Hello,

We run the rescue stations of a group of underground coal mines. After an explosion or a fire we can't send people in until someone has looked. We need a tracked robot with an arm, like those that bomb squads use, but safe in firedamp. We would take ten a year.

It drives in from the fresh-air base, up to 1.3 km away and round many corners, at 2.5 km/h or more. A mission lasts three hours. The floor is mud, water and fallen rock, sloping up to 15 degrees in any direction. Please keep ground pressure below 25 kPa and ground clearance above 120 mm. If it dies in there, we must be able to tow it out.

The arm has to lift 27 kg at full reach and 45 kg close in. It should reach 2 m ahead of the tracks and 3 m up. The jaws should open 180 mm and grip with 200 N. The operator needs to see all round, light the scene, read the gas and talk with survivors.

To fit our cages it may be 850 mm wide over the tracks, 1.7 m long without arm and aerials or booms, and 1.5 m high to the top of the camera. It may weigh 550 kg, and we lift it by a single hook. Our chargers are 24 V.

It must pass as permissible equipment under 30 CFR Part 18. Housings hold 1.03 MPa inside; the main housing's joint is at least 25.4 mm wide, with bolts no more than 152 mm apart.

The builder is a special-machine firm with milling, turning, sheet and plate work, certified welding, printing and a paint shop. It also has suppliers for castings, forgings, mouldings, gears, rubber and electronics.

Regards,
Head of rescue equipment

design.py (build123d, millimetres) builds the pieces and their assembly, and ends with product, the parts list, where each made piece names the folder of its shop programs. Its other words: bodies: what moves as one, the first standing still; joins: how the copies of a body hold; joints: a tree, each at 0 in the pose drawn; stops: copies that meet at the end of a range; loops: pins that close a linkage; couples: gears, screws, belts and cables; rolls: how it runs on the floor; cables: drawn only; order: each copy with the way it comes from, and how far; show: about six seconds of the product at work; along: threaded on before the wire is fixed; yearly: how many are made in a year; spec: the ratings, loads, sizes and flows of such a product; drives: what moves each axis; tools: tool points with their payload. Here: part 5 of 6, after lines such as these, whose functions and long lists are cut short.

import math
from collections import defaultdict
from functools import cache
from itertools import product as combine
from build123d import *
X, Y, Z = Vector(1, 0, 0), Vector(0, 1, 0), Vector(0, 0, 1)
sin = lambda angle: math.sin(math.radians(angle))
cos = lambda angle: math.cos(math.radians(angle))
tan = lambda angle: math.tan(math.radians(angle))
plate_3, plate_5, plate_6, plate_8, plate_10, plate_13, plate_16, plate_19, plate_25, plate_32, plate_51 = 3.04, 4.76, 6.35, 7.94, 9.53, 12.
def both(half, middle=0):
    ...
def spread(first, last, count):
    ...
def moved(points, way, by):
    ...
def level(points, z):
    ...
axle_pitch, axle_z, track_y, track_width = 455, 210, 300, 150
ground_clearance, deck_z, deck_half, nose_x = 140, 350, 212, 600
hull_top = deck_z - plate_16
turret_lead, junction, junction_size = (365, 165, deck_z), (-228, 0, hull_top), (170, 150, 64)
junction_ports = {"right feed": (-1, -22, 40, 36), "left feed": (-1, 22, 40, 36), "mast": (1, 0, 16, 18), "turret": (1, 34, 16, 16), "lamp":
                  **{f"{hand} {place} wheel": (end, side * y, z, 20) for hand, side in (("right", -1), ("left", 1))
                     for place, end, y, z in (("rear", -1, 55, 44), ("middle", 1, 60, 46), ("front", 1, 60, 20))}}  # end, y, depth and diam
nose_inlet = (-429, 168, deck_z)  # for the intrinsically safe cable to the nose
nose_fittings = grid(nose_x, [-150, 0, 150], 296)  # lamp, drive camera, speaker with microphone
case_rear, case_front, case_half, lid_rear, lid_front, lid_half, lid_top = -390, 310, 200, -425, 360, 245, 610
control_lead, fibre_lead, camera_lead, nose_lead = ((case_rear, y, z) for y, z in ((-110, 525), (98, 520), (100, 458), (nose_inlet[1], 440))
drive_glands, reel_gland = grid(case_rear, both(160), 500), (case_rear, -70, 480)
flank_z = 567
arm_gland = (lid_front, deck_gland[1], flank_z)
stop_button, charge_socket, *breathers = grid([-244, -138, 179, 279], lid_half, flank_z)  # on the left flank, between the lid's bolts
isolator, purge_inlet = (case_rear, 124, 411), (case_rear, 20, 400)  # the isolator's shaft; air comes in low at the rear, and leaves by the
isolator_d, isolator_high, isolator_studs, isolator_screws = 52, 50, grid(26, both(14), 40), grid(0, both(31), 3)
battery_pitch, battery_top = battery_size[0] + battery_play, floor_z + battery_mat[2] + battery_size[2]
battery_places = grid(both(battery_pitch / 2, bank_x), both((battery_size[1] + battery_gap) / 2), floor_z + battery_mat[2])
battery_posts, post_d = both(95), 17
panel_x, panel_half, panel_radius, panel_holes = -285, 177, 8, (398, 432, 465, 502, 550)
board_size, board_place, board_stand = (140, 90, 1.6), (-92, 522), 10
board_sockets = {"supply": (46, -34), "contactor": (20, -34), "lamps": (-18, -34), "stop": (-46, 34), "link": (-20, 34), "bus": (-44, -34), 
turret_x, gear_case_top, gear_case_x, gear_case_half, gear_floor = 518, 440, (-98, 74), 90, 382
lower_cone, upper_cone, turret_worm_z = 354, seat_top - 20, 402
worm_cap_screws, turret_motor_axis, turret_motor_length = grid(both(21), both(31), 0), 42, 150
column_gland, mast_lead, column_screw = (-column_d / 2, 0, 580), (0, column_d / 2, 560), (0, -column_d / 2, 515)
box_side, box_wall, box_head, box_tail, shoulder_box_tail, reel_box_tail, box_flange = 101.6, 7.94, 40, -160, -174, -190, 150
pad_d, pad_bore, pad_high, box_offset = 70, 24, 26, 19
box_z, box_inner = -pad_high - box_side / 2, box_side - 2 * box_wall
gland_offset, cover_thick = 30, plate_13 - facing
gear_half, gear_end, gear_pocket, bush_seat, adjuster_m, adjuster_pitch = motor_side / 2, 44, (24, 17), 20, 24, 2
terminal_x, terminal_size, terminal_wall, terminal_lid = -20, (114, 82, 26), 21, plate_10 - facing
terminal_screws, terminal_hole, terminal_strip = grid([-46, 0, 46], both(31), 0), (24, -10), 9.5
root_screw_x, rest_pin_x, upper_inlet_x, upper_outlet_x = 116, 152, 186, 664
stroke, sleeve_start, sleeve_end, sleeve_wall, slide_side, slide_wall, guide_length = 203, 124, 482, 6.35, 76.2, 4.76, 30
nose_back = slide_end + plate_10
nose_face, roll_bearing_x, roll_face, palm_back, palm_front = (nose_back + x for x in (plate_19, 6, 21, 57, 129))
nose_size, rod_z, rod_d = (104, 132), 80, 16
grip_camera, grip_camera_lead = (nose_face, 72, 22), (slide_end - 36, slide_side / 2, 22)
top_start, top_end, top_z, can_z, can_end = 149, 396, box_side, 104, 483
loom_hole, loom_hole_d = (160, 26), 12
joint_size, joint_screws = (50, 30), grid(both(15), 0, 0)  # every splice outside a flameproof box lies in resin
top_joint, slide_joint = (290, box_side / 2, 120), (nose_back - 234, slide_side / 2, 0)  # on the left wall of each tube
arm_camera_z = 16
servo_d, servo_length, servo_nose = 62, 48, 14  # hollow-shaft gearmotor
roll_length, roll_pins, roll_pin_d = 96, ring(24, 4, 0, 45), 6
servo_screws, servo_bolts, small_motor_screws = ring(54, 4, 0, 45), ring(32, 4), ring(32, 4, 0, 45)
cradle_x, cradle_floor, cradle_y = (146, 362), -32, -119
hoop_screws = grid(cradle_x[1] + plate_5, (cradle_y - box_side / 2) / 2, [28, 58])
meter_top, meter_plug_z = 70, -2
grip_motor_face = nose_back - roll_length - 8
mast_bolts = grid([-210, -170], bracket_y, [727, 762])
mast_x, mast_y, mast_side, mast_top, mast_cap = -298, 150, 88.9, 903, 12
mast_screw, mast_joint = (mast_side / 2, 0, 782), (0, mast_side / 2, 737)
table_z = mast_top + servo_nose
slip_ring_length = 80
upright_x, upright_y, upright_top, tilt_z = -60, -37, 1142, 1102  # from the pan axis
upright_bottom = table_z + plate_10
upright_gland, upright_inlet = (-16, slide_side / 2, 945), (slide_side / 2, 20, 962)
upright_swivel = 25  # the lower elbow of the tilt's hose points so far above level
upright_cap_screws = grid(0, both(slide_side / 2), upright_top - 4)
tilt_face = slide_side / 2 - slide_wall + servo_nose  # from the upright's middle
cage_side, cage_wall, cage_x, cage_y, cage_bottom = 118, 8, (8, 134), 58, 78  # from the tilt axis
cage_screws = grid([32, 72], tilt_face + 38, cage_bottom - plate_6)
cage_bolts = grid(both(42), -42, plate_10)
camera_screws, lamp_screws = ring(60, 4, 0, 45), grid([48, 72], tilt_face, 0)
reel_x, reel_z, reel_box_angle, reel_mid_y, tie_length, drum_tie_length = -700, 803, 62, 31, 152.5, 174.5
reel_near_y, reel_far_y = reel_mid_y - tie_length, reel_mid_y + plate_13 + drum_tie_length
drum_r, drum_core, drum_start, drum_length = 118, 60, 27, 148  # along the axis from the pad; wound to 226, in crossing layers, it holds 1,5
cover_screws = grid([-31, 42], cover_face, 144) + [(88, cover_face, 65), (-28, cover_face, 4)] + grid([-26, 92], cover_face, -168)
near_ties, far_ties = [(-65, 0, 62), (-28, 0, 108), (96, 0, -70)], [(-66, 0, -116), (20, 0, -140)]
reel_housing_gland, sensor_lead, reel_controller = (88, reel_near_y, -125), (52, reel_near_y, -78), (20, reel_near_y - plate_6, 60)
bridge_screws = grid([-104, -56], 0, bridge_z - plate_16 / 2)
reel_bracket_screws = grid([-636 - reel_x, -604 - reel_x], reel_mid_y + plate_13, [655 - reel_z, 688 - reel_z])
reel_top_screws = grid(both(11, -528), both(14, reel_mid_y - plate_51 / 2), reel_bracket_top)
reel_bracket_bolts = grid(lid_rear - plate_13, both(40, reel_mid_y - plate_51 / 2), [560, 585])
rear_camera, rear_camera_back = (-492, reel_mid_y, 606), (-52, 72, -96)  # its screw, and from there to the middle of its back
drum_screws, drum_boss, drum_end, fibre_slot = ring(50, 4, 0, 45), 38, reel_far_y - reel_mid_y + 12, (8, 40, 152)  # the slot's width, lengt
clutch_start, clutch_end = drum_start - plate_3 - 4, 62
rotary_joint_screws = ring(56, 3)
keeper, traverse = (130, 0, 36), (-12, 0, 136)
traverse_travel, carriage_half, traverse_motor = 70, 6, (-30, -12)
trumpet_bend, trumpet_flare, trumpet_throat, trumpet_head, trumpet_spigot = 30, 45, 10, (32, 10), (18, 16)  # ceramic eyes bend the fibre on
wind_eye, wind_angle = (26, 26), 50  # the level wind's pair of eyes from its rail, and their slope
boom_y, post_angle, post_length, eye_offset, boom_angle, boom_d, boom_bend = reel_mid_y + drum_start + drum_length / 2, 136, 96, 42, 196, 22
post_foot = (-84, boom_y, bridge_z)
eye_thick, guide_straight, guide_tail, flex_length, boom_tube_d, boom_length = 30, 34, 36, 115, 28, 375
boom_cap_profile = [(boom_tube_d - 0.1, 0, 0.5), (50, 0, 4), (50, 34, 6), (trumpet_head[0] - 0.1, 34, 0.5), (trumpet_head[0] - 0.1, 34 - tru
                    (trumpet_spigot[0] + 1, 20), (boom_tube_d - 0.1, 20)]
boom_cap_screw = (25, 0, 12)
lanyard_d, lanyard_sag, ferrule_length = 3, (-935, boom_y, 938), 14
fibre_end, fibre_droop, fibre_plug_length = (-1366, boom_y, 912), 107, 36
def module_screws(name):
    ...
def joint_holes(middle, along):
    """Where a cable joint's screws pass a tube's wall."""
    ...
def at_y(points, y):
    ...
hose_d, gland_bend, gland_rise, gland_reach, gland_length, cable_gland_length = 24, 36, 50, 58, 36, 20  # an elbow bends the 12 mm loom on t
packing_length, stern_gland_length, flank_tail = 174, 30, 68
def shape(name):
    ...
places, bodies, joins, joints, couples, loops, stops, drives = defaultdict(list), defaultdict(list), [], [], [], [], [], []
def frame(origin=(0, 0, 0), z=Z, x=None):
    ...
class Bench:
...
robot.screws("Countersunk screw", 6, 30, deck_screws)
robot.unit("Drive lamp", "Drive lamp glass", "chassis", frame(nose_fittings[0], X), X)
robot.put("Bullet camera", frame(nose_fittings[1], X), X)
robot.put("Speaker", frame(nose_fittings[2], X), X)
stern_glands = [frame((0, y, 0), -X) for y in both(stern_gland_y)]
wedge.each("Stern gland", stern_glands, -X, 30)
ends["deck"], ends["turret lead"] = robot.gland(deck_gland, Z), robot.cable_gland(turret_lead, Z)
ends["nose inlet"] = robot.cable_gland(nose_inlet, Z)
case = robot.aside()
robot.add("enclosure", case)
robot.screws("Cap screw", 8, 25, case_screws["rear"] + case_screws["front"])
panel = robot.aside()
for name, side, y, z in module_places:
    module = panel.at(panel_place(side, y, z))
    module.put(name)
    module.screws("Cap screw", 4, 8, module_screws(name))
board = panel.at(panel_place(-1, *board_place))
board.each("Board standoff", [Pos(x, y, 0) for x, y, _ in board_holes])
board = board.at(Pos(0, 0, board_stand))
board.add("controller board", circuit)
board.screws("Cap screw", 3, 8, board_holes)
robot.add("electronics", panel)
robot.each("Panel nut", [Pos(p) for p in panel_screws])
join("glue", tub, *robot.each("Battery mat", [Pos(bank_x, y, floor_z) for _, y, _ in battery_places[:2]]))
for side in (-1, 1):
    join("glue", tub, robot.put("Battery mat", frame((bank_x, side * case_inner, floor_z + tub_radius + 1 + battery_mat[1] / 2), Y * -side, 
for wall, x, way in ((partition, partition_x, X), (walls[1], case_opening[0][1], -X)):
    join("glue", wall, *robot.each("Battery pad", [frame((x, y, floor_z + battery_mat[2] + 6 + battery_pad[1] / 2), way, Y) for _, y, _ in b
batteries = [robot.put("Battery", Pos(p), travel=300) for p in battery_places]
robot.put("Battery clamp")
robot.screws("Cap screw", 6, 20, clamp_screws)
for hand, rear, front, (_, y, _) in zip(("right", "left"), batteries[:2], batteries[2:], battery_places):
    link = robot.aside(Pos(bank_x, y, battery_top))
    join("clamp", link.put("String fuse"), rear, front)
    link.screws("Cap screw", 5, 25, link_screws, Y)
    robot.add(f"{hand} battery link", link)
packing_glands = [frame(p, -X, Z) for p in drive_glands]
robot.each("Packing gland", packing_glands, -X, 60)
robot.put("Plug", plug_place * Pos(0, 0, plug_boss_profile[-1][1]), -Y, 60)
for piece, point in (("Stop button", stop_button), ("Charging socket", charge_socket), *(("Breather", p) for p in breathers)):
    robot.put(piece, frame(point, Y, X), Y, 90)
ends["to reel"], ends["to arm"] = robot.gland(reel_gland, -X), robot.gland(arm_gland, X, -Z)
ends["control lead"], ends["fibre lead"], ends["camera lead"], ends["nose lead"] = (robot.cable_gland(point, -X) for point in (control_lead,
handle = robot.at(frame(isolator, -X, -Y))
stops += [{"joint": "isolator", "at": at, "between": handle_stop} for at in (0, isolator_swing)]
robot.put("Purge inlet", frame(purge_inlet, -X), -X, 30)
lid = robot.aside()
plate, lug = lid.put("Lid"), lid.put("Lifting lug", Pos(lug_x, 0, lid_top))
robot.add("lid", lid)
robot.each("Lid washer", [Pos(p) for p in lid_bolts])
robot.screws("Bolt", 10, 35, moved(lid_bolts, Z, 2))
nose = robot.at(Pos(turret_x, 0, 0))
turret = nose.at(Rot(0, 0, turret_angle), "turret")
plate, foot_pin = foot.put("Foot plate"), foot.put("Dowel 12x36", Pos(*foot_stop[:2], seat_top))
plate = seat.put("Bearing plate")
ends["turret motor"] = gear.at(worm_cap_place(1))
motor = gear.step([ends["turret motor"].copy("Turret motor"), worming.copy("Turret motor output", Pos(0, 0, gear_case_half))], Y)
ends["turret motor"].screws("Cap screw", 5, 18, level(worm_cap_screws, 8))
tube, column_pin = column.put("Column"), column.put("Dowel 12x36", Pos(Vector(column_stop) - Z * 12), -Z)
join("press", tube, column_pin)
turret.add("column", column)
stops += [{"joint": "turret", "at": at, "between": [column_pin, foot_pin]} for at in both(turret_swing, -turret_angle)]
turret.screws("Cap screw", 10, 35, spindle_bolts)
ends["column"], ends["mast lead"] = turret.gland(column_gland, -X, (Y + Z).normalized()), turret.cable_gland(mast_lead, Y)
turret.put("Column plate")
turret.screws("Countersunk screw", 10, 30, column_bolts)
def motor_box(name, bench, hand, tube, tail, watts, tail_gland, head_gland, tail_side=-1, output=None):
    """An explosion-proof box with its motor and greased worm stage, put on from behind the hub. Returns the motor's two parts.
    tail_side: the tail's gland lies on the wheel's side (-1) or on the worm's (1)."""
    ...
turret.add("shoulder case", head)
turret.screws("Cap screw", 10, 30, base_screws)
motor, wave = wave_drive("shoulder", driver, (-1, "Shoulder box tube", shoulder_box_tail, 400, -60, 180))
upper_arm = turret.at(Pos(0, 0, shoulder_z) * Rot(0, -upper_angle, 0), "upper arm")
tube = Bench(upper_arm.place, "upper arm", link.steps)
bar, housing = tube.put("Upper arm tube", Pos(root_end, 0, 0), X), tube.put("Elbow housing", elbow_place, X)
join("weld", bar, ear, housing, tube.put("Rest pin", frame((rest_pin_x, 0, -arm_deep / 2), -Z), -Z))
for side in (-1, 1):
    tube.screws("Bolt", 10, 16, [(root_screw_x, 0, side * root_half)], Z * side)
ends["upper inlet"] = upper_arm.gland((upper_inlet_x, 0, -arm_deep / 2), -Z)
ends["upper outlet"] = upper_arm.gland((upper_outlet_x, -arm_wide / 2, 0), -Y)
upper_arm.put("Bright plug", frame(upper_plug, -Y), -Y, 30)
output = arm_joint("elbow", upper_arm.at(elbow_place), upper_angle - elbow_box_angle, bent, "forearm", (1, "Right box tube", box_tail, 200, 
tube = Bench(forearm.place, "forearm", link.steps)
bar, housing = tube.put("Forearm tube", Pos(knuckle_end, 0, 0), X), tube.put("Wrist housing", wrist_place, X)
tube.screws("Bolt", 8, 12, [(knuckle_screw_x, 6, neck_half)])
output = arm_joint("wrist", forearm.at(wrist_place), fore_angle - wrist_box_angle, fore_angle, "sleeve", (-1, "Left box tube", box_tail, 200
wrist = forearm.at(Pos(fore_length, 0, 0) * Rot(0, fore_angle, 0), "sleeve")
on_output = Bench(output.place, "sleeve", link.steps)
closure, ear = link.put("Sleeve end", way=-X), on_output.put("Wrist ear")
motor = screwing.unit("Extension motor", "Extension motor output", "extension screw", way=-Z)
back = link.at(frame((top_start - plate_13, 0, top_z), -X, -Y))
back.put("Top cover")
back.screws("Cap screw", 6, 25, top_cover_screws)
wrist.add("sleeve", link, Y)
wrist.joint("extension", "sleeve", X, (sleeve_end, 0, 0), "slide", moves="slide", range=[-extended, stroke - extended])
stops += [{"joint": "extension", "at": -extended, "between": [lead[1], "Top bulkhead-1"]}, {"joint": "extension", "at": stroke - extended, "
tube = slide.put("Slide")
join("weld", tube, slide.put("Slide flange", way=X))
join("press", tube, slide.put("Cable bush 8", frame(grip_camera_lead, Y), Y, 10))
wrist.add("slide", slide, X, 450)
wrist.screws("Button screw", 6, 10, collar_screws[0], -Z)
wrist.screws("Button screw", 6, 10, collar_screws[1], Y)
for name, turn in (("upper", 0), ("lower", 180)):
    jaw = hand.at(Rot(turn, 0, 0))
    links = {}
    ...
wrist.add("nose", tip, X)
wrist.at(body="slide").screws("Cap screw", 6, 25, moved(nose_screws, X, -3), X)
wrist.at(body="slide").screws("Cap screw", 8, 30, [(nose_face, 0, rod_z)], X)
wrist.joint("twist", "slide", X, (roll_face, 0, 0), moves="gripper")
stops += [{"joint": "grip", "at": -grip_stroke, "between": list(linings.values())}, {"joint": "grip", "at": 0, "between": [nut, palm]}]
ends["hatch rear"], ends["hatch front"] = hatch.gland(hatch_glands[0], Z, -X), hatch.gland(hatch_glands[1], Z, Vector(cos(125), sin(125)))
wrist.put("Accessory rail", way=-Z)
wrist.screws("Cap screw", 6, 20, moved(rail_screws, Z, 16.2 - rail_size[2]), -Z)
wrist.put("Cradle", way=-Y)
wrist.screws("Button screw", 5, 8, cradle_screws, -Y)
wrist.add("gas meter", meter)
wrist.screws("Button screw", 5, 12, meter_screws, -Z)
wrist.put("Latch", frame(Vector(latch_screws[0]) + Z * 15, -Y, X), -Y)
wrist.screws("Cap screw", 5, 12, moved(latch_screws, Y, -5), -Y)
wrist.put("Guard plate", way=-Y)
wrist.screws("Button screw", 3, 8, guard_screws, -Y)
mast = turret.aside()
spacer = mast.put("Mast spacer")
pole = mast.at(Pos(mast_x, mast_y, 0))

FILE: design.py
tube = pole.put("Mast tube", way=Y)
join("weld", spacer, tube, mast.put("Mast arm", way=-Y))
join("weld", tube, pole.put("Mast cap"))
pole.screws("Bolt", 8, 12, [mast_screw], X)
pan = pole.aside(Pos(0, 0, mast_top))
pan_motor = pan.unit("Hollow gearmotor", "Hollow gearmotor output", "pan")
slip = pan.unit("Slip ring", "Slip ring rotor", "pan", Pos(0, 0, -servo_length), -Z)
pan.screws("Cap screw", 4, 12, level(servo_screws, -servo_length - 4), -Z)
pole.add("pan drive", pan, -Z)
pole.screws("Cap screw", 4, 16, level(servo_screws, mast_top + mast_cap - 4.5))
pole.put("Cable joint", frame(Vector(mast_joint) - Y * slide_wall, -Y, Z), -Z, 80)
pole.screws("Button screw", 4, 12, joint_holes(mast_joint, Z), Y)
post = pole.aside(body="pan")
table = post.put("Pan table")
upright = post.at(Pos(upright_x, upright_y, 0))
tube = upright.put("Upright")
join("weld", table, tube)
join("press", tube, upright.put("Cable bush 13", frame(upright_inlet, X), X, 10))
tilting = upright.at(Pos(0, slide_side / 2 - slide_wall, tilt_z) * ALONG_Y)
tilt_motor = tilting.step([tilting.copy("Hollow gearmotor"), tilting.copy("Hollow gearmotor output", body="tilt")], path=[upright.way(Y * -16), [0, 0, 120]])
tilting.screws("Cap screw", 4, 12, level(servo_screws, slide_wall))
upright.put("Upright cap")
for point, way in zip(upright_cap_screws, (-Y, Y)):
    upright.screws("Button screw", 4, 12, [point], way)
ends["upright"] = upright.gland(upright_gland, Y, Vector(-cos(upright_swivel), 0, sin(upright_swivel)))
pole.add("upright", post)
join("glue", table, slip[1])
pole.at(body="pan").screws("Cap screw", 5, 20, level(servo_bolts, upright_bottom))
tilt = pole.at(Pos(upright_x, upright_y, tilt_z), "tilt")
join("press", tilt.put("Tilt bracket", way=Y), tilt.put("Cable bush 13", frame((0, tilt_face + plate_6, 0), Y), Y))
tilt.screws("Cap screw", 5, 16, [(u, tilt_face + plate_6, v) for u, v, _ in servo_bolts], Y)
cage = tilt.aside(Pos(0, cage_y, cage_bottom + cage_side / 2))
join("weld", cage.put("Camera cage"), cage.put("Cage back", Pos(cage_x[0], 0, 0) * ALONG_X, -X), cage.put("Cage front", Pos(cage_x[1] - plate_10, 0, 0) * ALONG_X, X))
cage.at(Pos(cage_x[1] - plate_10, 0, 0) * ALONG_X).screws("Cap screw", 6, 8, cage_bolts)
cage.unit("Zoom camera", "Zoom camera glass", "tilt", Pos(cage_x[0] + plate_10, 0, 0) * ALONG_X, X)
cage.at(ALONG_X).screws("Cap screw", 4, 16, level(camera_screws, cage_x[0]), -Z)
ends["cage"] = cage.gland((cage_x[0], 0, 0), -X, Vector(0, cos(70), -sin(70)))
tilt.add("camera", cage)
tilt.screws("Cap screw", 5, 12, cage_screws, -Z)
tilt.unit("Mast lamp", "Mast lamp glass", "tilt", Pos(0, tilt_face + plate_6, 0) * frame(z=X, x=-Z), Y)
tilt.screws("Button screw", 5, 14, lamp_screws, -Y)
turret.add("mast", mast, -X)
turret.screws("Bolt", 8, 30, mast_bolts, -Y)
pole.joint("pan", "turret", Z, (0, 0, table_z))
tilt.joint("tilt", "pan", -Y, (0, tilt_face, 0), range=[-90, 90])
drive("pan", pan_motor, 5, 11, 30, False)
drive("tilt", tilt_motor, 5, 11, 30, False)

# Fibre reel and boom
bracket = robot.aside()
join("weld", bracket.put("Reel foot"), bracket.put("Reel bracket", way=-X))
bracket.screws("Cap screw", 6, 8, reel_top_screws)
robot.add("reel bracket", bracket, -X)
robot.screws("Cap screw", 8, 25, reel_bracket_bolts, -X)
robot.put("Rear camera", Pos(rear_camera), path=[[0, 8, 0], [-300, 0, 0]])
robot.screws("Cap screw", 5, 16, moved([rear_camera], Y, 10), Y)
reel = robot.aside(Pos(reel_x, 0, reel_z))
reel.put("Reel frame")
sensor = reel.at(frame(at_y([sensor_lead], reel_mid_y)[0], -Y))
sensor.put("Drum sensor", travel=40)
far_face = reel_far_y - drum_tie_length
reel.each("Drum tie bar", [frame(p, Y) for p in at_y(far_ties, far_face)], Y)
reel.screws("Cap screw", 8, 30, at_y(far_ties, reel_mid_y), -Y)
post = reel.at(Pos(post_foot) * Rot(0, -post_angle, 0))
gallows = reel.aside()
stand = gallows.put("Bridge"), Bench(post.place, "chassis", gallows.steps).put("Boom post", way=X), Bench(post.place, "chassis", gallows.steps).put("Boom eye", way=X)
join("weld", stand[1], stand[0], stand[2])
reel.add("boom post", gallows, Y)
wind = reel.step([reel.copy("Traverse", frame(at_y([traverse], far_face)[0], Y, X)), reel.copy("Traverse carriage", frame(at_y([traverse], boom_y)[0], Y, X), "level wind")], Y)
reel.screws("Cap screw", 6, 25, at_y(bridge_screws + [traverse], reel_mid_y), -Y)
eyes = reel.at(frame((traverse[0] + wind_eye[0], boom_y, traverse[2] + wind_eye[1]), Vector(-cos(wind_angle), 0, sin(wind_angle)), Y), "level wind")
join("glue", wind[1], *(eyes.put("Fibre eye", frame(way * trumpet_spigot[1], way), way, 20) for way in (Z, -Z)))
spool = reel.at(Pos(0, reel_mid_y, 0) * ALONG_Y * Rot(0, 0, -reel_box_angle))
motor = motor_box("reel", spool, -1, "Reel box tube", reel_box_tail, 150, 180, "cable", 1, "reel")
reel.each("Tie bar", [frame(p, Y) for p in at_y(near_ties, reel_near_y)], -Y)
reel.screws("Cap screw", 8, 30, at_y(near_ties, far_face), Y)
drum = spool.aside(body="drum")
core = drum.put("Drum core")
drum.put("Fibre")
drum.put("Drum flange", Pos(0, 0, drum_start + drum_length))
drum.screws("Button screw", 4, 12, level(drum_screws, drum_start + drum_length + plate_3))
drum.put("Drum flange", Pos(0, 0, drum_start - plate_3), -Z)
clutch = drum.unit("Slip clutch", "Slip clutch hub", "reel", way=-Z)
drum.screws("Button screw", 4, 16, level(drum_screws, clutch_start), -Z)
spool.add("drum", drum)
plate = reel.aside()
end_plate = plate.put("Reel end plate")
plate.put("Keeper bar", frame(at_y([keeper], reel_far_y)[0], -Y), -Y)
plate.screws("Cap screw", 6, 30, at_y([keeper], reel_far_y + plate_13), Y)
reel.add("reel end", plate, Y)
reel.screws("Cap screw", 8, 30, at_y(far_ties, reel_far_y + plate_13), Y)
reel.screws("Cap screw", 6, 25, at_y(bridge_screws + [traverse], reel_far_y + plate_13), Y)
bearing = reel.unit("Bearing 6004 outer", "Bearing 6004 inner", "drum", Pos(0, reel_far_y, 0) * ALONG_Y, Y)
join("press", core, bearing[1])
join("press", end_plate, bearing[0])
ends["rotary joint"] = reel.at(Pos(0, reel_far_y + plate_13, 0) * ALONG_Y)
join("glue", core, ends["rotary joint"].unit("Rotary joint", "Rotary joint rotor", "drum")[1])
ends["rotary joint"].screws("Cap screw", 4, 16, level(rotary_joint_screws, 5))
back = reel.aside()
back_plate = back.put("Housing back")
ends["reel housing"], ends["sensor lead"] = back.cable_gland(reel_housing_gland, Y), back.cable_gland(sensor_lead, Y)
reel.add("housing back", back, -Y)
reel.screws("Cap screw", 8, 25, at_y(near_ties, reel_near_y - plate_6), -Y)
spooling = reel.at(frame(reel_controller, -Y, X))
spooling.put("Spooling controller")
spooling.screws("Cap screw", 4, 8, module_screws("Spooling controller"))
reel.each("Cover standoff", [frame(p, -Y) for p in at_y(cover_screws, reel_near_y - plate_6)], -Y)
join("glue", back_plate, reel.put("Housing gasket", way=-Y))
reel.put("Housing cover", way=-Y)
reel.screws("Button screw", 5, 12, cover_screws, -Y)
guide = post.at(Pos(post_length, 0, -eye_offset))
boom = guide.at(Pos(guide_straight + boom_bend * sin(boom_angle - post_angle), 0, boom_bend * (1 - cos(boom_angle - post_angle))) * Rot(0, post_angle - boom_angle, 0) * ALONG_X)
elbow = guide.put("Guide tube", way=X)
hose = boom.put("Flex hose", Pos(0, 0, 2))
pipe = boom.put("Boom tube", Pos(0, 0, flex_length - 28))
join("glue", elbow, stand[2], guide.put("Fibre eye", frame(z=-X), -X, 20))
join("press", hose, elbow, pipe)
boom_tip = boom.at(Pos(0, 0, flex_length - 48 + boom_length))
boom_cap = boom_tip.put("Boom cap")
join("press", boom_cap, pipe, boom_tip.put("Fibre eye", Pos(0, 0, boom_cap_profile[4][1]), travel=30))
boom_tip.screws("Set screw", 4, 10, [(boom_tube_d / 2 + 10, 0, boom_cap_screw[2])], X)
robot.add("reel", reel, -X)
lanyard = [Vector(p) for p in (post.point((post_length - 22, 0, 14)), lanyard_sag, boom.point((0, boom_tube_d / 2, flex_length + 22)))]
for end in lanyard[::2]:
    robot.put("Ferrule", frame(end, lanyard[1] - end) * Pos(0, 0, ferrule_length), in_place="threaded")
fibre_plug = robot.at(frame(fibre_end, Vector(cos(fibre_droop), 0, -sin(fibre_droop))))
fibre_plug.put("Fibre plug", travel=20)
robot.at(reel.place).screws("Cap screw", 8, 30, reel_bracket_screws, Y)
spool.joint("reel", "chassis")
spool.joint("drum", "reel", point=(0, 0, drum_start), holds_by=clutch)
reel.joint("level wind", "chassis", Y, at_y([traverse], boom_y)[0], "slide", range=list(both(traverse_travel)))
stops += [{"joint": "level wind", "at": at, "between": wind[::-1]} for at in both(traverse_travel)]
drive("reel", motor, 3, 3, 1100)  # the clutch slips at 3 N m, a pull of 27 to 100 N; so the fibre draws itself off whenever the motor lags
drive("level wind", wind, 60, 120, 20, False)


# ---------------------------------------------------------------- cables and hoses

# Rails: 24 V from two strings of two 12 V 55 Ah batteries, each with a 150 A fuse, on 35 mm2 through the 250 A fuse, the isolator's studs and the contactor to the four amplifiers;
#   24 V 7 A from before the contactor, through the 10 A fuse, to the converter and the controller board (5 V there; the lamps have a fuse of their own);
#   12 V 5 A from the converter to the transceiver, the intercom module, the zoom camera and the barriers.
# Charging: the socket lies on the batteries. The charger blows 1 m3/h of air into the purge inlet (0.53 are needed at 30 A), which leaves by the two breathers.
#   The hydrogen detector, fed from the socket's fuse, opens the charger's pilot circuit and the contactor's coil at 1%.
# Outside the flameproof enclosure and boxes, each unit is explosion-proof or encapsulated itself, or intrinsically safe behind a barrier; every splice there lies in resin.
#   Intrinsically safe circuits run in light blue cables and glands of their own, and never beside power cores: from the enclosure's barrier to the speaker with its microphone and the drive camera,
#   to the rear camera, and to the spooling controller with its drum sensor; from the barrier joints in the wrist to the gas meter, the arm camera and the grip camera.
# Wheels: six 400 W motors with brakes and encoders, 20 A and 40 A at peak, on the two wheel amplifiers (3 x 40 A and three brake outputs each);
#   a 22 mm stern cable a side (9 x 6 mm2, good for 24 A each; 6 x 0.35 mm2 for brakes, 12 x 0.14 mm2 for encoders) to the junction box, a 9 mm cable to each motor.
# Turret motor with brake and encoder, 8 A: left arm amplifier; right stern cable (3 x 1, 2 x 0.35, 4 x 0.14 mm2 more), junction box, the cable through the deck.
# Shoulder (20 A, 30 A at peak, 2.5 mm2), elbow (10 A, 1.5 mm2) and wrist (10 A, 1.5 mm2) motors with brakes, and the extension, twist (with brake) and grip motors (2 A, 0.35 mm2): right arm amplifier (6 x 30 A);
#   a 12 mm loom through the front hose and the hollow spindle, then from box to box, with a branch over each terminal strip. Their absolute encoders share one bus, so no axis needs homing.
#   The loom also takes 12 V and the video pairs to the barrier joints in the top tube and the slide; a coiled cord between these takes up the stroke.
# Pan and tilt motors with encoders (0.5 A each): left arm amplifier; left stern cable (20 x 0.35, 8 x 0.14 mm2 more), junction box, hollow spindle, mast cable, cable joint, slip ring.
#   The zoom camera and the mast lamp share that way, and the drive lamp as far as the junction box; both lamps hang on the board's lamp output.
# Reel motor with brake and encoder (8 A), and the level wind (0.5 A): left arm amplifier, reel hose, reel box. The spooling controller counts the drum's turns and leads both over the bus.
# Speech: the transceiver's codec, the intercom module (4 V at 0.5 A out, and the microphone's preamplifier), the barrier, the nose cable. Fibre: transceiver.
# Stop button: in series with the hydrogen detector and the contactor's coil, which the board also drops after 0.5 s without link; without the contactor every drive is dead and all spring brakes close.
# The amplifiers lose about 70 W at full drive, through their panel into the floor and the deck.
cables = []


def cable(d, *runs, finish="black rubber", widest=12):
    """A cable along corners (body, point), bent as widely as its legs allow, up to widest diameters."""
    carriers, points = zip(*(corner for run in runs for corner in run))
    legs = [b - a for a, b in zip(points, points[1:])]
    ways = [leg.normalized() for leg in legs]
    halves = [1e-6, *(tan(a.get_angle(b) / 2) + 1e-6 for a, b in zip(ways, ways[1:])), 1e-6]
    stations = [(carriers[0], points[0], ways[0])]
    for k in range(1, len(legs)):
        back = halves[k] * min(widest * d, *(legs[i].length / (halves[i] + halves[i + 1]) for i in (k - 1, k)))
        stations += [(carriers[k], points[k] - ways[k - 1] * back, ways[k - 1]), (carriers[k], points[k] + ways[k] * back, ways[k])]
    stations.append((carriers[-1], points[-1], ways[-1]))
    stations = [s for s, after in zip(stations, stations[1:]) if (s[1] - after[1]).length > 0.5] + stations[-1:]
    cables.append({"d": d, "finish": finish, "through": [[body, [round(v, 2) for v in point], [round(v, 4) for v in way]] for body, point, way in stations]})


def out_of(end, run, aside=(0, 0)):
    """A cable's start at a gland's inner end or mouth, and its first corner."""
    return end.via((*aside, 0), (*aside, run))


def into(end, run, aside=(0, 0)):
    return out_of(end, run, aside)[::-1]


def from_hose(name):
    """The corners from a hose's end round its elbow gland."""
    inner, mouth = ends[name]
    return mouth.via((0, 0, 0), (0, 0, gland_bend - gland_reach), (0, 0, -gland_reach)) + inner.via((0, 0, gland_bend - gland_rise - 10), (0, 0, 0))


def socket(name, run=22):
    return board.via((*board_sockets[name], board_size[2] + run), (*board_sockets[name], board_size[2]))


red, grey, orange, safe = "red rubber", "grey rubber", "#f0503c plastic", "#8cc4ee plastic"
INNER, MOUTH = 0, 1

# Supply, in the enclosure
post_z, post_y = battery_top + 6, battery_places[1][1]
plus_x, minus_x = battery_places[0][0] + battery_posts[0], battery_places[2][0] + battery_posts[1]
for x, finish in ((plus_x, red), (minus_x, "black rubber")):
    cable(11, robot.via((x, post_d / 2 - post_y, post_z), (x, post_y - post_d / 2, post_z)), finish=finish)
stud_x, stud_y, (fuse_stud_z, load_stud_z) = panel_x - plate_6 - isolator_studs[0][2], isolator[1] - isolator_d / 2 - 22, both(isolator_studs[1][1], isolator[2])
cable(11, robot.via((plus_x - post_d / 2, post_y, post_z), (-230, post_y, post_z + 3), (-230, 1, 545), (-352, 1, 545), (-371, 14, 470), (-366, 36, 392), (-321.4, 38, 390)), finish=red, widest=3.1)
cable(11, robot.via((-326.5, 56, 392), (stud_x, stud_y, fuse_stud_z)), finish=red)
cable(11, robot.via((stud_x, stud_y, load_stud_z), (-338, 10, 426), (-342, -42, 440)), finish=red)
cable(11, robot.via((-320, -42, 432), (-320, 0, 432), (-256, 0, 432), (-252, 29, 436)), finish=red)
cable(11, robot.via((minus_x - 7, 4 - post_y, post_z), (200, -60, 571), (-240.5, -60, 571), (-240.5, -60, 496), (-245, -60, 470)), widest=3.5)
for x, finish in ((-272, red), (-254, "black rubber")):
    cable(11, robot.via((x, -29, 412), (x, 29, 412)), finish=finish)
    for y in both(92):
        cable(7, robot.via((x, y, 470), (x, y, 481)), finish=finish)
cable(4, robot.via((-300, -70, 423), (-300, -72, 384), (-300, -117, 384)), finish=red)
cable(4, robot.via((-303, -135, 393), (-303, -135, 405)), finish=red)
cable(4, robot.via((-305, -112, 416), (-305, 24, 415), (-305, 36, 422)), finish=red)
cable(4, robot.via((-300, 70, 443), (-300, 70, 450)), finish=red)
cable(4, robot.via((-300, 100, 490), (-300, 100, 500)), finish=red)
cable(5, robot.via((charge_socket[0] - 3, lid_half - flank_tail, charge_socket[2]), (charge_socket[0] - 3, 130, 560), (plus_x + 6, post_y + 6, post_z)), finish=red)
cable(5, robot.via((charge_socket[0] + 3, lid_half - flank_tail, charge_socket[2]), (charge_socket[0] + 3, 140, 560), (200, 140, 556), (minus_x - 6, post_y + 6, post_z)))

# The controller's leads, and the bus from amplifier to amplifier
cable(4, robot.via((-313.3, -132, 388), (-326, -132, 392), (-318, -134, 440)), socket("supply", 20), finish=red, widest=3.2)
cable(4, robot.via((-330, -82, 462), (-330, -110, 462)), socket("contactor", 28), finish=grey)
cable(4, socket("stop", 38)[::-1], robot.via((-340, 20, 574), (-326, 146, 560), (-311.4, 150, 560)), finish=grey)
cable(4, robot.via((-304, 164, 560), (-304, 186, 560), (stop_button[0] - 9, 186, flank_z)), finish=grey)
cable(4, robot.via((-304, 164, 544), (-304, 186, 544), (-170, 186, 553), (charge_socket[0] - 6, 186, flank_z - 6)), finish=grey)
cable(4, socket("link", 24)[::-1], robot.via((-322, -50, 570), (-312, 10, 568), (-306, 33, 562)), finish=grey)
cable(4, robot.via((-300, 39, 500), (-300, 39, 443)), finish=grey)
cable(4, robot.via((-304, 62, 443), (-304, 62, 450)), finish=grey)
cable(4, socket("bus", 16)[::-1], robot.via((-316, -7, 498), (-270, -7, 498), (-262, -29, 498)), finish=grey)
cable(4, robot.via((-262, -29, 530), (-262, 29, 530)), finish=grey)
for y in both(130):
    cable(4, robot.via((-265, y, 470), (-265, y, 481)), finish=grey)
cable(4, socket("reel", 44)[::-1], robot.via((-346, -40, 532), (-322, 34, 520), (-318, 64, 502), (-318, 66, 490)), finish=grey, widest=3.2)
cable(6, robot.via((-315.3, *fibre_lead[1:])), into(ends["fibre lead"][INNER], 25)[1:], finish=grey)

# From the amplifiers and the barrier to the glands; each stern cable's jacket ends in its own
right_feed, left_feed = (Vector(p) + X * 12 for p in drive_glands)
cable(15, robot.via((-250, -29, 396), (-268, -2, 397), (-352, -2, 397), (-332, -160, 397), right_feed + Vector(46, 0, -3), right_feed - Z * 3), widest=3.05)
cable(15, robot.via((-250, 29, 463), (-268, 2, 464), (-352, 2, 464), (-337, 70, 482), left_feed + Vector(43, 0, -3), left_feed - Vector(4, 0, 3)), widest=3.05)
cable(6, robot.via((-260, 29, 508), (-272, -3, 507), (-356, -3, 507), right_feed + Vector(22, 0, 8), right_feed + Z * 8), widest=3.2)
cable(6, robot.via((-272, 29, 503), (-280, 5, 503), (-356, 5, 503), left_feed + Vector(22, -3, 8), left_feed + Vector(0, -3, 8)), widest=3.2)
cable(4, socket("lamps", 32)[::-1], robot.via((-336, -24, 514), (-350, 110, 516), left_feed + Vector(30, 4, 8), left_feed + Vector(0, 4, 8)), finish=grey, widest=3.2)
cable(4, robot.via((-327.3, 82, 456), (-372, 60, 456), (-374, 30, 524), (-364, -95, 526)), into(ends["control lead"][INNER], 18), finish=safe, widest=3.2)
cable(6, robot.via((-327.3, *camera_lead[1:])), ends["camera lead"][INNER].via((0, 0, 0)), finish=safe)
cable(6, robot.via((-316, 143, 460), (-316, nose_lead[1], 452)), into(ends["nose lead"][INNER], 30), finish=safe)
cable(4, robot.via((-303, 33, 508), (-310, 2, 495), (-240, 2, 495), (-238, -20, 522), (-228, -56, 530), (-228, -120, 545), (-226, -134, 556)), finish=grey, widest=3.5)
cable(12, robot.via((-249, -135, 560), (-150, -150, arm_gland[2])), into(ends["to arm"][INNER], 200))
cable(8, robot.via((-256, 29, 556), (-268, -1, 556), (-356, -1, 556), (-341, -70, 480)), ends["to reel"][MOUTH].via((0, 0, 0)), widest=3.2)

# From the enclosure into the hull
for feed, upper, lower in zip((right_feed, left_feed), packing_glands, stern_glands):
    cable(22, robot.via(feed), out_of(robot.at(upper), packing_length + 92)[1:], into(wedge.at(lower), stern_gland_length + 90), widest=4)
cable(22, out_of(ends["to arm"][MOUTH], 38), into(ends["deck"][MOUTH], 38))


def port(name, run=25):
    """A cable's start at a gland of the junction box, and its first corner."""
    end, y, z, _ = junction_ports[name]
    return robot.via(*((junction[0] + end * (junction_size[0] / 2 + 14 + along), y, hull_top - z) for along in (0, run)))


# Inside the hull and the turret
for hand, gland in zip(("right", "left"), stern_glands):
    cable(22, out_of(wedge.at(gland), -125), port(f"{hand} feed", 40)[::-1])
for hand, side in (("right", -1), ("left", 1)):
    for place, x, way in (("rear", -axle_pitch, 1), ("middle", 0, -1), ("front", axle_pitch, -1)):
        cable(9, port(f"{hand} {place} wheel", 430 if place == "front" else 25), robot.via(*((x + way * along, 87 * side, 274) for along in (55, 22))))
(_, lamp_y, nose_z), _, (_, speaker_y, _) = nose_fittings
cable(4, port("lamp", 540), robot.via((nose_x - 56, lamp_y, nose_z - 6), (nose_x - 16, lamp_y, nose_z)), finish=grey)
cable(6, ends["nose lead"][INNER].via((0, 0, 0)), robot.via((nose_inlet[0], *nose_lead[1:]), (*nose_inlet[:2], 312), (300, 180, 316), (480, 180, 316), (nose_x - 56, speaker_y + 3, nose_z), (nose_x - 16, speaker_y + 3, nose_z)), finish=safe, widest=3.1)
cable(4, robot.via((nose_x - 16, speaker_y - 5, nose_z), (nose_x - 34, speaker_y - 5, nose_z), (nose_x - 34, 12, nose_z)), finish=safe)
turret_motor_y = gear_case_half + turret_motor_axis + 30
cable(7, port("turret", 120), robot.via((90, 34, 300), (220, turret_lead[1], 298), (*turret_lead[:2], 298), (*turret_lead[:2], turret_worm_z), (410, turret_motor_y + 10, turret_worm_z), (540, turret_motor_y + 22, turret_worm_z),
                                        (560, turret_motor_y, turret_worm_z)), widest=4)

cable(12, out_of(ends["deck"][INNER], 38), robot.via((turret_x, -5, 302)), turret.via((0, -5, column_gland[2])), into(ends["column"][INNER], 40)[1:], widest=3.1)
mast_lead_y, (mast_joint_bottom, mast_joint_top) = mast_joint[1] - slide_wall - joint_size[1] / 2, both(joint_size[0] / 2, mast_joint[2])
cable(8, port("mast", 500), robot.via((turret_x - 2, 7, 312)), turret.via((-2, 7, mast_lead[2]), (0, 125, mast_lead[2]), (-30, 160, 655)), pole.via((0, mast_lead_y, 655), (0, mast_lead_y, mast_joint_bottom)), widest=3.2)

# Hoses from joint to joint; those that cross a joint swing out sideways, with slack for its whole range
cable(hose_d, out_of(ends["column"][MOUTH], 90), turret.via((-90, 300, 680)), into(ends["shoulder tail"][MOUTH], 100))
cable(hose_d, out_of(ends["shoulder head"][MOUTH], 52), turret.via((103, 292, 874), (27, 423, 916), (-49, 258, 905)), into(ends["upper inlet"][MOUTH], 128))
cable(hose_d, out_of(ends["upper outlet"][MOUTH], 25), into(ends["elbow tail"][MOUTH], 50))
cable(hose_d, out_of(ends["elbow head"][MOUTH], 54), turret.at(body="upper arm").via((-192, -390, 1469)), turret.at(body="forearm").via((-91, -391, 1371)), into(ends["wrist tail"][MOUTH], 74))
cable(hose_d, out_of(ends["wrist head"][MOUTH], 85), turret.at(body="forearm").via((126, -83, 1675), (55, 162, 1670)), wrist.via((260, 132, 115)), into(ends["hatch front"][MOUTH], 60))
cable(20, out_of(ends["hatch rear"][MOUTH], 125), wrist.via((108, -190, 150), (135, -185, 48), (360, -175, 58), (499, -215, 62), (499, hoop_screws[0][1], meter_plug_z), (cradle_x[1] + 74, hoop_screws[0][1], meter_plug_z)))
cable(20, out_of(ends["upright"][MOUTH], 60), upright.via((-150, 272, 1010), (-165, 296, 1195)), into(ends["cage"][MOUTH], 90))
cable(hose_d, out_of(ends["reel tail"][MOUTH], 70), into(ends["to reel"][MOUTH], 110))

# Round the elbows
for name, d in (("to arm", 12), ("column", 12), ("shoulder tail", 12), ("shoulder head", 10), ("elbow tail", 10), ("elbow head", 9), ("wrist head", 8), ("reel tail", 8)):
    cable(d, from_hose(name))

# In each motor box: to the terminal strip, on to the motor, and past the gear case to the next joint
for (name, (box, hand, tube_end, side, back)), lead_d, loom_d in zip(boxes.items(), (7, 6, 6, 6), (10, 9, 8, 6)):
    way = lambda *points: box.via(*((x, -hand * across, z) for x, across, z in points))  # across: from the wheel's axis toward the worm
    inlet, tail = box_offset + side * gland_offset, tube_end - plate_19 - cover_thick + 10
    hole, channel = terminal_x + hand * terminal_hole[0], -(gear_half + box_inner / 2) / 2
    branch = [(x, inlet + 4 * hand, 3 * side * hand - gland_offset) for x in (tail, tail + 14)]
    if hand > 0:
        feed, lead = branch + [(-95, 53, -27), (-70, 54, channel), (-28, 52, channel)], [(back - 18, 49.5, 21), (back - 4, 53, 26), (-95, 53, 27), (-70, 54, -channel), (-28, 52, -channel)]
    else:
        feed, lead = branch + [(-145, 30, channel), (-112, -10, channel + 3)] * (side > 0) + [(-80, -10, -15)], [(back - 14, -1, -3), (back + 2, -10, -6)]
    turn, wall = (48.5, 64) if hand > 0 else (-10, -25)
    for corners, z in ((feed, terminal_hole[1] - 4), (lead, terminal_hole[1] + 4)):
        cable(lead_d, way(*corners, (hole, turn, z), (hole, wall + 13 * hand, z), (hole - hand * (z + 8), wall + 28 * hand, z / 4 - 2)), finish=grey, widest=3.2)
    through = [(x, inlet - 3 * hand, -2.5 * side * hand - gland_offset) for x in (tail, tail + 55)]
    cable(loom_d, way(*through, (-85, inlet - 3 * hand, channel), (-15, -9, channel), (30, -11, channel)), into(ends[f"{name} head"][INNER], 12))
cable(10, out_of(ends["upper inlet"][INNER], 40), upper_arm.via((upper_outlet_x, 15.5, 0)), into(ends["upper outlet"][INNER], 20)[1:])

# In the wrist: from the top tube's joint to the gas meter's hose, the arm camera and the extension motor, and by a coiled cord to the slide's joint, motors and camera
top_pot, slide_pot = wrist.at(Pos(Vector(top_joint) - Y * (box_wall + joint_size[1] / 2))), wrist.at(Pos(Vector(slide_joint) - Y * (slide_wall + joint_size[1] / 2)), "slide")
pot_end, pot_side = (size / 2 for size in joint_size)
cable(8, from_hose("hatch front"), out_of(ends["hatch front"][INNER], 31)[1:], top_pot.via((pot_end + 14, -6, 0), (pot_end, -6, 0)))
cable(4, top_pot.via((-16, -pot_side, -4)), into(ends["hatch rear"][INNER], 36)[:1], from_hose("hatch rear")[::-1], finish=safe)
cable(4, top_pot.via((12, -pot_side, -8), (12, -pot_side - 18, -8)), wrist.via((top_end - 10, -4, can_z + 8), (can_end - 60, 0, can_z + arm_camera_z), (can_end - 44, 0, can_z + arm_camera_z)), finish=safe)
cable(4, top_pot.via((-pot_end, -2, 3)), wrist.via((205, 26, 123), (185, 8, rod_z + 19.4)), finish=grey)
sliding, coil_turns, grip_motor_back = wrist.at(body="slide"), 8, grip_motor_face - 85
coil = [(x, 20 * (cos(90 * k) - sin(90 * k)), -20 * (cos(90 * k) + sin(90 * k))) for k, x in enumerate(spread(loom_hole[0] + 4, slide_joint[0] - pot_end - 26, 4 * coil_turns))]
cable(6, top_pot.via((-pot_end, 0, 10)), wrist.via((*loom_hole, 130), (*loom_hole, 25), *coil[:2 * coil_turns]), sliding.via(*coil[2 * coil_turns:]), slide_pot.via((-pot_end, 0, 0)), finish=grey)
cable(4, slide_pot.via((pot_end, -6, 0), (grip_motor_back - slide_joint[0], -6, 0)), finish=grey)
cable(4, slide_pot.via((pot_end, 8, -9), (pot_end + 10, 8, -9)), sliding.via((grip_motor_back + 20, 26, -26), (nose_back - roll_length + 10, 26, -26), (nose_back - roll_length + 30, 22.8, -22.8)), finish=grey)
cable(3, slide_pot.via((0, 6, pot_side), (0, 6, pot_side + 10)), sliding.via((grip_camera_lead[0], 24.5, 22.5), (grip_camera_lead[0], *grip_camera[1:]), (nose_face - 44, *grip_camera[1:])), finish=safe, widest=3)

# In the mast
cable(7, pole.via((0, 15, mast_joint_top), (0, 15, mast_top - servo_length - slip_ring_length)))
cable(4, pole.via((9, 32, mast_joint_top), (9, 32, mast_joint_top + 16), (28, 28, mast_top - 80), (28, 28, mast_top - 40), (22.6, 22.6, mast_top - 20)), finish=grey)
cable(5, pole.at(body="pan").via((0, 0, upright_bottom), (2, -14, upright_inlet[2])), upright.via((10, 18, upright_inlet[2]), (0, 12, tilt_z - servo_d / 2)), widest=4)
cable(5, upright.via((-14, 0, tilt_z - 27.6), (upright_gland[0], -5, upright_gland[2])), from_hose("upright")[::-1])
cable(3, upright.via((0, 0, tilt_z - servo_d / 2), (0, -28, tilt_z - 55), (0, -28, tilt_z)), tilt.via((-3, tilt_face + plate_6 + 36, 0), (14, tilt_face + plate_6 + 36, 0)), finish=grey)
cable(6, from_hose("cage"), out_of(ends["cage"][INNER], 11.5)[1:], finish=grey)

# The cable to the reel's housing
cable(11, ends["control lead"][INNER].via((0, 0, 0)), robot.via((-590, control_lead[1], control_lead[2]), (-500, -100, 600), (-530, -60, 675)), into(ends["reel housing"][MOUTH], 45)[:1], ends["reel housing"][INNER].via((0, 0, 0)))

# Behind the reel's housing and inside it
cable(5, out_of(ends["reel housing"][INNER], 22), spooling.via((45, -80, 20), (30, -35, 14)), finish=safe)
cable(6, sensor.via((0, 0, 24)), out_of(ends["sensor lead"][INNER], 22)[1:], spooling.via((10, -80, 20), (10, -35, 14)), finish=safe, widest=3.5)
traverse_plug = (traverse[0] + traverse_motor[0], 60, traverse[2] - traverse_motor[1] + 14)
cable(6, ends["reel head"][INNER].via((0, 0, 0)), out_of(ends["reel head"][MOUTH], 40)[1:], reel.via((-10, -20, 178), Vector(traverse_plug) + Z * 24, traverse_plug), finish=grey, widest=3.2)
cable(6, out_of(ends["rotary joint"].at(Pos(0, 0, 36)), 28), robot.via((-640, 262, 610), (-500, 150, 560)), into(ends["fibre lead"][INNER], -70), finish=orange)
camera_back = Vector(rear_camera) + Vector(rear_camera_back)
cable(6, robot.via(camera_back, camera_back + X * 22), into(ends["camera lead"][INNER], -80), finish=safe)
cable(1.9, spool.at(body="drum").via((drum_core / 2, 0, fibre_slot[2] - 14), (0, 0, fibre_slot[2] - 4), (0, 0, drum_end - 0.7)), finish=orange, widest=20)

# The fibre, and the boom's lanyard
wind_throat, mouth_throat = (trumpet_head[1] - trumpet_bend * sin(trumpet_flare) + along for along in (trumpet_spigot[1], 0))
cable(1.9, reel.via(((drum_r - 4) * cos(40), boom_y, (drum_r - 4) * sin(40))), eyes.via((0, 0, -wind_throat), (0, 0, wind_throat + 4)),
      guide.via((-mouth_throat - 4, 0, 0), (guide_straight + boom_bend * tan((boom_angle - post_angle) / 2), 0, 0)), boom_tip.via((0, 0, 30)), fibre_plug.via((0, 0, -8), (0, 0, 4)), finish=orange, widest=25)
cable(lanyard_d, robot.via(*lanyard), finish="stainless steel", widest=16)

if __name__ == "__main__":
    assembly = Compound(children=[
        *[place * shape("Belly") for place in places["Belly"]],  # Belly
        *[place * shape("Hull side") for place in places["Hull side"]],  # Hull side
        *[place * shape("Cross rail") for place in places["Cross rail"]],  # Cross rail
        *[place * shape("Stern plate") for place in places["Stern plate"]],  # Stern plate
        *[place * shape("Gland block") for place in places["Gland block"]],  # Gland block
        *[place * shape("Plug") for place in places["Plug"]],  # Plug
        *[place * shape("Wheel motor") for place in places["Wheel motor"]],  # Wheel motor
        *[place * shape("Wheel motor output") for place in places["Wheel motor output"]],  # Wheel motor output
        *[place * shape("Countersunk screw M6x25") for place in places["Countersunk screw M6x25"]],  # Countersunk screw M6x25
        *[place * shape("Axle housing") for place in places["Axle housing"]],  # Axle housing
        *[place * shape("Axle bearing cup") for place in places["Axle bearing cup"]],  # Axle bearing cup
        *[place * shape("Axle bearing cone") for place in places["Axle bearing cone"]],  # Axle bearing cone
        *[place * shape("Axle seal") for place in places["Axle seal"]],  # Axle seal
        *[place * shape("Axle") for place in places["Axle"]],  # Axle
        *[place * shape("Axle locknut") for place in places["Axle locknut"]],  # Axle locknut
        *[place * shape("Axle key") for place in places["Axle key"]],  # Axle key
        *[place * shape("Cap screw M8x40") for place in places["Cap screw M8x40"]],  # Cap screw M8x40
        *[place * shape("Wheel hub") for place in places["Wheel hub"]],  # Wheel hub
        *[place * shape("Hub bush") for place in places["Hub bush"]],  # Hub bush
        *[place * shape("Cap key") for place in places["Cap key"]],  # Cap key
        *[place * shape("Lockout cap") for place in places["Lockout cap"]],  # Lockout cap
        *[place * shape("Dowel 8x24") for place in places["Dowel 8x24"]],  # Dowel 8x24
        *[place * shape("Axle washer") for place in places["Axle washer"]],  # Axle washer
        *[place * shape("Cap screw M8x20") for place in places["Cap screw M8x20"]],  # Cap screw M8x20
        *[place * shape("Rim") for place in places["Rim"]],  # Rim
        *[place * shape("Bolt M12x16") for place in places["Bolt M12x16"]],  # Bolt M12x16
        *[place * shape("Track belt") for place in places["Track belt"]],  # Track belt
        *[place * shape("Track guide") for place in places["Track guide"]],  # Track guide
        *[place * shape("Large washer") for place in places["Large washer"]],  # Large washer
        *[place * shape("Track rivet") for place in places["Track rivet"]],  # Track rivet
        *[place * shape("Tyre") for place in places["Tyre"]],  # Tyre
        *[place * shape("Belly hatch") for place in places["Belly hatch"]],  # Belly hatch
        *[place * shape("Countersunk screw M5x12") for place in places["Countersunk screw M5x12"]],  # Countersunk screw M5x12
        *[place * shape("Deck") for place in places["Deck"]],  # Deck
        *[place * shape("Junction box") for place in places["Junction box"]],  # Junction box
        *[place * shape("Cap screw M6x20") for place in places["Cap screw M6x20"]],  # Cap screw M6x20
        *[place * shape("Countersunk screw M6x30") for place in places["Countersunk screw M6x30"]],  # Countersunk screw M6x30
        *[place * shape("Drive lamp") for place in places["Drive lamp"]],  # Drive lamp
        *[place * shape("Drive lamp glass") for place in places["Drive lamp glass"]],  # Drive lamp glass
        *[place * shape("Bullet camera") for place in places["Bullet camera"]],  # Bullet camera
        *[place * shape("Speaker") for place in places["Speaker"]],  # Speaker
        *[place * shape("Stern gland") for place in places["Stern gland"]],  # Stern gland
        *[place * shape("Straight gland") for place in places["Straight gland"]],  # Straight gland
        *[place * shape("Hose clamp") for place in places["Hose clamp"]],  # Hose clamp
        *[place * shape("Cable gland") for place in places["Cable gland"]],  # Cable gland
        *[place * shape("Tub") for place in places["Tub"]],  # Tub
        *[place * shape("Rear wall") for place in places["Rear wall"]],  # Rear wall
        *[place * shape("Front wall") for place in places["Front wall"]],  # Front wall
        *[place * shape("Battery stop") for place in places["Battery stop"]],  # Battery stop
        *[place * shape("Spine") for place in places["Spine"]],  # Spine
        *[place * shape("Plug boss") for place in places["Plug boss"]],  # Plug boss
        *[place * shape("Weld stud") for place in places["Weld stud"]],  # Weld stud
        *[place * shape("Rear foot") for place in places["Rear foot"]],  # Rear foot
        *[place * shape("Front foot") for place in places["Front foot"]],  # Front foot
        *[place * shape("Case flange") for place in places["Case flange"]],  # Case flange
        *[place * shape("Cap screw M8x25") for place in places["Cap screw M8x25"]],  # Cap screw M8x25
        *[place * shape("Electronics panel") for place in places["Electronics panel"]],  # Electronics panel
        *[place * shape("Cable bush 26") for place in places["Cable bush 26"]],  # Cable bush 26
        *[place * shape("Wheel amplifier") for place in places["Wheel amplifier"]],  # Wheel amplifier
        *[place * shape("Cap screw M4x8") for place in places["Cap screw M4x8"]],  # Cap screw M4x8
        *[place * shape("Arm amplifier") for place in places["Arm amplifier"]],  # Arm amplifier
        *[place * shape("Contactor") for place in places["Contactor"]],  # Contactor
        *[place * shape("Main fuse") for place in places["Main fuse"]],  # Main fuse
        *[place * shape("Control fuse") for place in places["Control fuse"]],  # Control fuse
        *[place * shape("Converter") for place in places["Converter"]],  # Converter
        *[place * shape("Fibre transceiver") for place in places["Fibre transceiver"]],  # Fibre transceiver
        *[place * shape("Safety barrier") for place in places["Safety barrier"]],  # Safety barrier
        *[place * shape("Intercom module") for place in places["Intercom module"]],  # Intercom module
        *[place * shape("Hydrogen detector") for place in places["Hydrogen detector"]],  # Hydrogen detector
        *[place * shape("Isolator") for place in places["Isolator"]],  # Isolator
        *[place * shape("Isolator rotor") for place in places["Isolator rotor"]],  # Isolator rotor
        *[place * shape("Board standoff") for place in places["Board standoff"]],  # Board standoff
        *[place * shape("Controller board") for place in places["Controller board"]],  # Controller board
        *[place * shape("Tilt sensor") for place in places["Tilt sensor"]],  # Tilt sensor
        *[place * shape("Cap screw M3x8") for place in places["Cap screw M3x8"]],  # Cap screw M3x8
        *[place * shape("Panel nut") for place in places["Panel nut"]],  # Panel nut
        *[place * shape("Battery mat") for place in places["Battery mat"]],  # Battery mat
        *[place * shape("Battery pad") for place in places["Battery pad"]],  # Battery pad
        *[place * shape("Battery") for place in places["Battery"]],  # Battery
        *[place * shape("Battery clamp") for place in places["Battery clamp"]],  # Battery clamp
        *[place * shape("String fuse") for place in places["String fuse"]],  # String fuse
        *[place * shape("Cap screw M5x25") for place in places["Cap screw M5x25"]],  # Cap screw M5x25
        *[place * shape("Packing gland") for place in places["Packing gland"]],  # Packing gland
        *[place * shape("Stop button") for place in places["Stop button"]],  # Stop button
        *[place * shape("Charging socket") for place in places["Charging socket"]],  # Charging socket
        *[place * shape("Breather") for place in places["Breather"]],  # Breather
        *[place * shape("Elbow gland") for place in places["Elbow gland"]],  # Elbow gland
        *[place * shape("Isolator bush") for place in places["Isolator bush"]],  # Isolator bush
        *[place * shape("Isolator shaft") for place in places["Isolator shaft"]],  # Isolator shaft
        *[place * shape("Purge inlet") for place in places["Purge inlet"]],  # Purge inlet
        *[place * shape("Lid") for place in places["Lid"]],  # Lid
        *[place * shape("Lifting lug") for place in places["Lifting lug"]],  # Lifting lug
        *[place * shape("Rest pad") for place in places["Rest pad"]],  # Rest pad
        *[place * shape("Lid washer") for place in places["Lid washer"]],  # Lid washer
        *[place * shape("Bolt M10x35") for place in places["Bolt M10x35"]],  # Bolt M10x35
        *[place * shape("Spindle") for place in places["Spindle"]],  # Spindle
        *[place * shape("Foot plate") for place in places["Foot plate"]],  # Foot plate
        *[place * shape("Dowel 12x36") for place in places["Dowel 12x36"]],  # Dowel 12x36
        *[place * shape("Turret seal") for place in places["Turret seal"]],  # Turret seal
        *[place * shape("Turret bearing cup") for place in places["Turret bearing cup"]],  # Turret bearing cup
        *[place * shape("Turret bearing cone") for place in places["Turret bearing cone"]],  # Turret bearing cone
        *[place * shape("Spindle key") for place in places["Spindle key"]],  # Spindle key
        *[place * shape("Bearing plate") for place in places["Bearing plate"]],  # Bearing plate
        *[place * shape("Dowel 10x60") for place in places["Dowel 10x60"]],  # Dowel 10x60
        *[place * shape("Turret wheel") for place in places["Turret wheel"]],  # Turret wheel
        *[place * shape("Turret case") for place in places["Turret case"]],  # Turret case
        *[place * shape("Spindle locknut") for place in places["Spindle locknut"]],  # Spindle locknut
        *[place * shape("Turret worm") for place in places["Turret worm"]],  # Turret worm
        *[place * shape("Bearing 7004 outer") for place in places["Bearing 7004 outer"]],  # Bearing 7004 outer
        *[place * shape("Bearing 7004 inner") for place in places["Bearing 7004 inner"]],  # Bearing 7004 inner
        *[place * shape("Turret worm key") for place in places["Turret worm key"]],  # Turret worm key
        *[place * shape("Worm cap") for place in places["Worm cap"]],  # Worm cap
        *[place * shape("Cap screw M5x16") for place in places["Cap screw M5x16"]],  # Cap screw M5x16
        *[place * shape("Turret motor") for place in places["Turret motor"]],  # Turret motor
        *[place * shape("Turret motor output") for place in places["Turret motor output"]],  # Turret motor output
        *[place * shape("Cap screw M5x18") for place in places["Cap screw M5x18"]],  # Cap screw M5x18
        *[place * shape("Cap screw M12x160") for place in places["Cap screw M12x160"]],  # Cap screw M12x160
        *[place * shape("Column") for place in places["Column"]],  # Column
        *[place * shape("Button screw M6x12") for place in places["Button screw M6x12"]],  # Button screw M6x12
        *[place * shape("Cap screw M10x35") for place in places["Cap screw M10x35"]],  # Cap screw M10x35
        *[place * shape("Column plate") for place in places["Column plate"]],  # Column plate
        *[place * shape("Countersunk screw M10x30") for place in places["Countersunk screw M10x30"]],  # Countersunk screw M10x30
        *[place * shape("Shoulder foot") for place in places["Shoulder foot"]],  # Shoulder foot

        *[place * shape("Shoulder housing") for place in places["Shoulder housing"]],  # Shoulder housing
        *[place * shape("Riser") for place in places["Riser"]],  # Riser
        *[place * shape("Shelf") for place in places["Shelf"]],  # Shelf
        *[place * shape("Mast bracket") for place in places["Mast bracket"]],  # Mast bracket
        *[place * shape("Cap screw M10x30") for place in places["Cap screw M10x30"]],  # Cap screw M10x30
        *[place * shape("Output hub") for place in places["Output hub"]],  # Output hub
        *[place * shape("Shoulder bearing outer") for place in places["Shoulder bearing outer"]],  # Shoulder bearing outer
        *[place * shape("Shoulder bearing inner") for place in places["Shoulder bearing inner"]],  # Shoulder bearing inner
        *[place * shape("Cap screw M5x30") for place in places["Cap screw M5x30"]],  # Cap screw M5x30
        *[place * shape("Shoulder reducer output") for place in places["Shoulder reducer output"]],  # Shoulder reducer output
        *[place * shape("Cap screw M14x20") for place in places["Cap screw M14x20"]],  # Cap screw M14x20
        *[place * shape("Shoulder reducer") for place in places["Shoulder reducer"]],  # Shoulder reducer
        *[place * shape("Motor plate") for place in places["Motor plate"]],  # Motor plate
        *[place * shape("Shoulder box tube") for place in places["Shoulder box tube"]],  # Shoulder box tube
        *[place * shape("Box pad") for place in places["Box pad"]],  # Box pad
        *[place * shape("Box flange") for place in places["Box flange"]],  # Box flange
        *[place * shape("Terminal box") for place in places["Terminal box"]],  # Terminal box
        *[place * shape("Gear case") for place in places["Gear case"]],  # Gear case
        *[place * shape("Shaft bush") for place in places["Shaft bush"]],  # Shaft bush
        *[place * shape("Motor 400 W") for place in places["Motor 400 W"]],  # Motor 400 W
        *[place * shape("Motor 400 W shaft") for place in places["Motor 400 W shaft"]],  # Motor 400 W shaft
        *[place * shape("Cap screw M4x16") for place in places["Cap screw M4x16"]],  # Cap screw M4x16
        *[place * shape("Thrust seat washer") for place in places["Thrust seat washer"]],  # Thrust seat washer
        *[place * shape("Thrust shaft washer") for place in places["Thrust shaft washer"]],  # Thrust shaft washer
        *[place * shape("Worm") for place in places["Worm"]],  # Worm
        *[place * shape("Dowel 3x14") for place in places["Dowel 3x14"]],  # Dowel 3x14
        *[place * shape("Bearing 708 outer") for place in places["Bearing 708 outer"]],  # Bearing 708 outer
        *[place * shape("Bearing 708 inner") for place in places["Bearing 708 inner"]],  # Bearing 708 inner
        *[place * shape("Adjuster") for place in places["Adjuster"]],  # Adjuster
        *[place * shape("Worm wheel") for place in places["Worm wheel"]],  # Worm wheel
        *[place * shape("Support washer") for place in places["Support washer"]],  # Support washer
        *[place * shape("Flame bush") for place in places["Flame bush"]],  # Flame bush
        *[place * shape("Input shaft") for place in places["Input shaft"]],  # Input shaft
        *[place * shape("Dowel 4x28") for place in places["Dowel 4x28"]],  # Dowel 4x28
        *[place * shape("Input key") for place in places["Input key"]],  # Input key
        *[place * shape("Box cover") for place in places["Box cover"]],  # Box cover
        *[place * shape("Cap screw M8x30") for place in places["Cap screw M8x30"]],  # Cap screw M8x30
        *[place * shape("Terminal strip") for place in places["Terminal strip"]],  # Terminal strip
        *[place * shape("Cap screw M4x12") for place in places["Cap screw M4x12"]],  # Cap screw M4x12
        *[place * shape("Terminal lid") for place in places["Terminal lid"]],  # Terminal lid
        *[place * shape("Cap screw M6x25") for place in places["Cap screw M6x25"]],  # Cap screw M6x25
        *[place * shape("Shoulder reducer input") for place in places["Shoulder reducer input"]],  # Shoulder reducer input
        *[place * shape("Cap screw M5x12") for place in places["Cap screw M5x12"]],  # Cap screw M5x12
        *[place * shape("Cap screw M10x60") for place in places["Cap screw M10x60"]],  # Cap screw M10x60
        *[place * shape("Shoulder cap") for place in places["Shoulder cap"]],  # Shoulder cap
        *[place * shape("Bronze ring") for place in places["Bronze ring"]],  # Bronze ring
        *[place * shape("Cap screw M5x40") for place in places["Cap screw M5x40"]],  # Cap screw M5x40
        *[place * shape("Shoulder ear") for place in places["Shoulder ear"]],  # Shoulder ear
        *[place * shape("Upper arm tube") for place in places["Upper arm tube"]],  # Upper arm tube
        *[place * shape("Elbow housing") for place in places["Elbow housing"]],  # Elbow housing
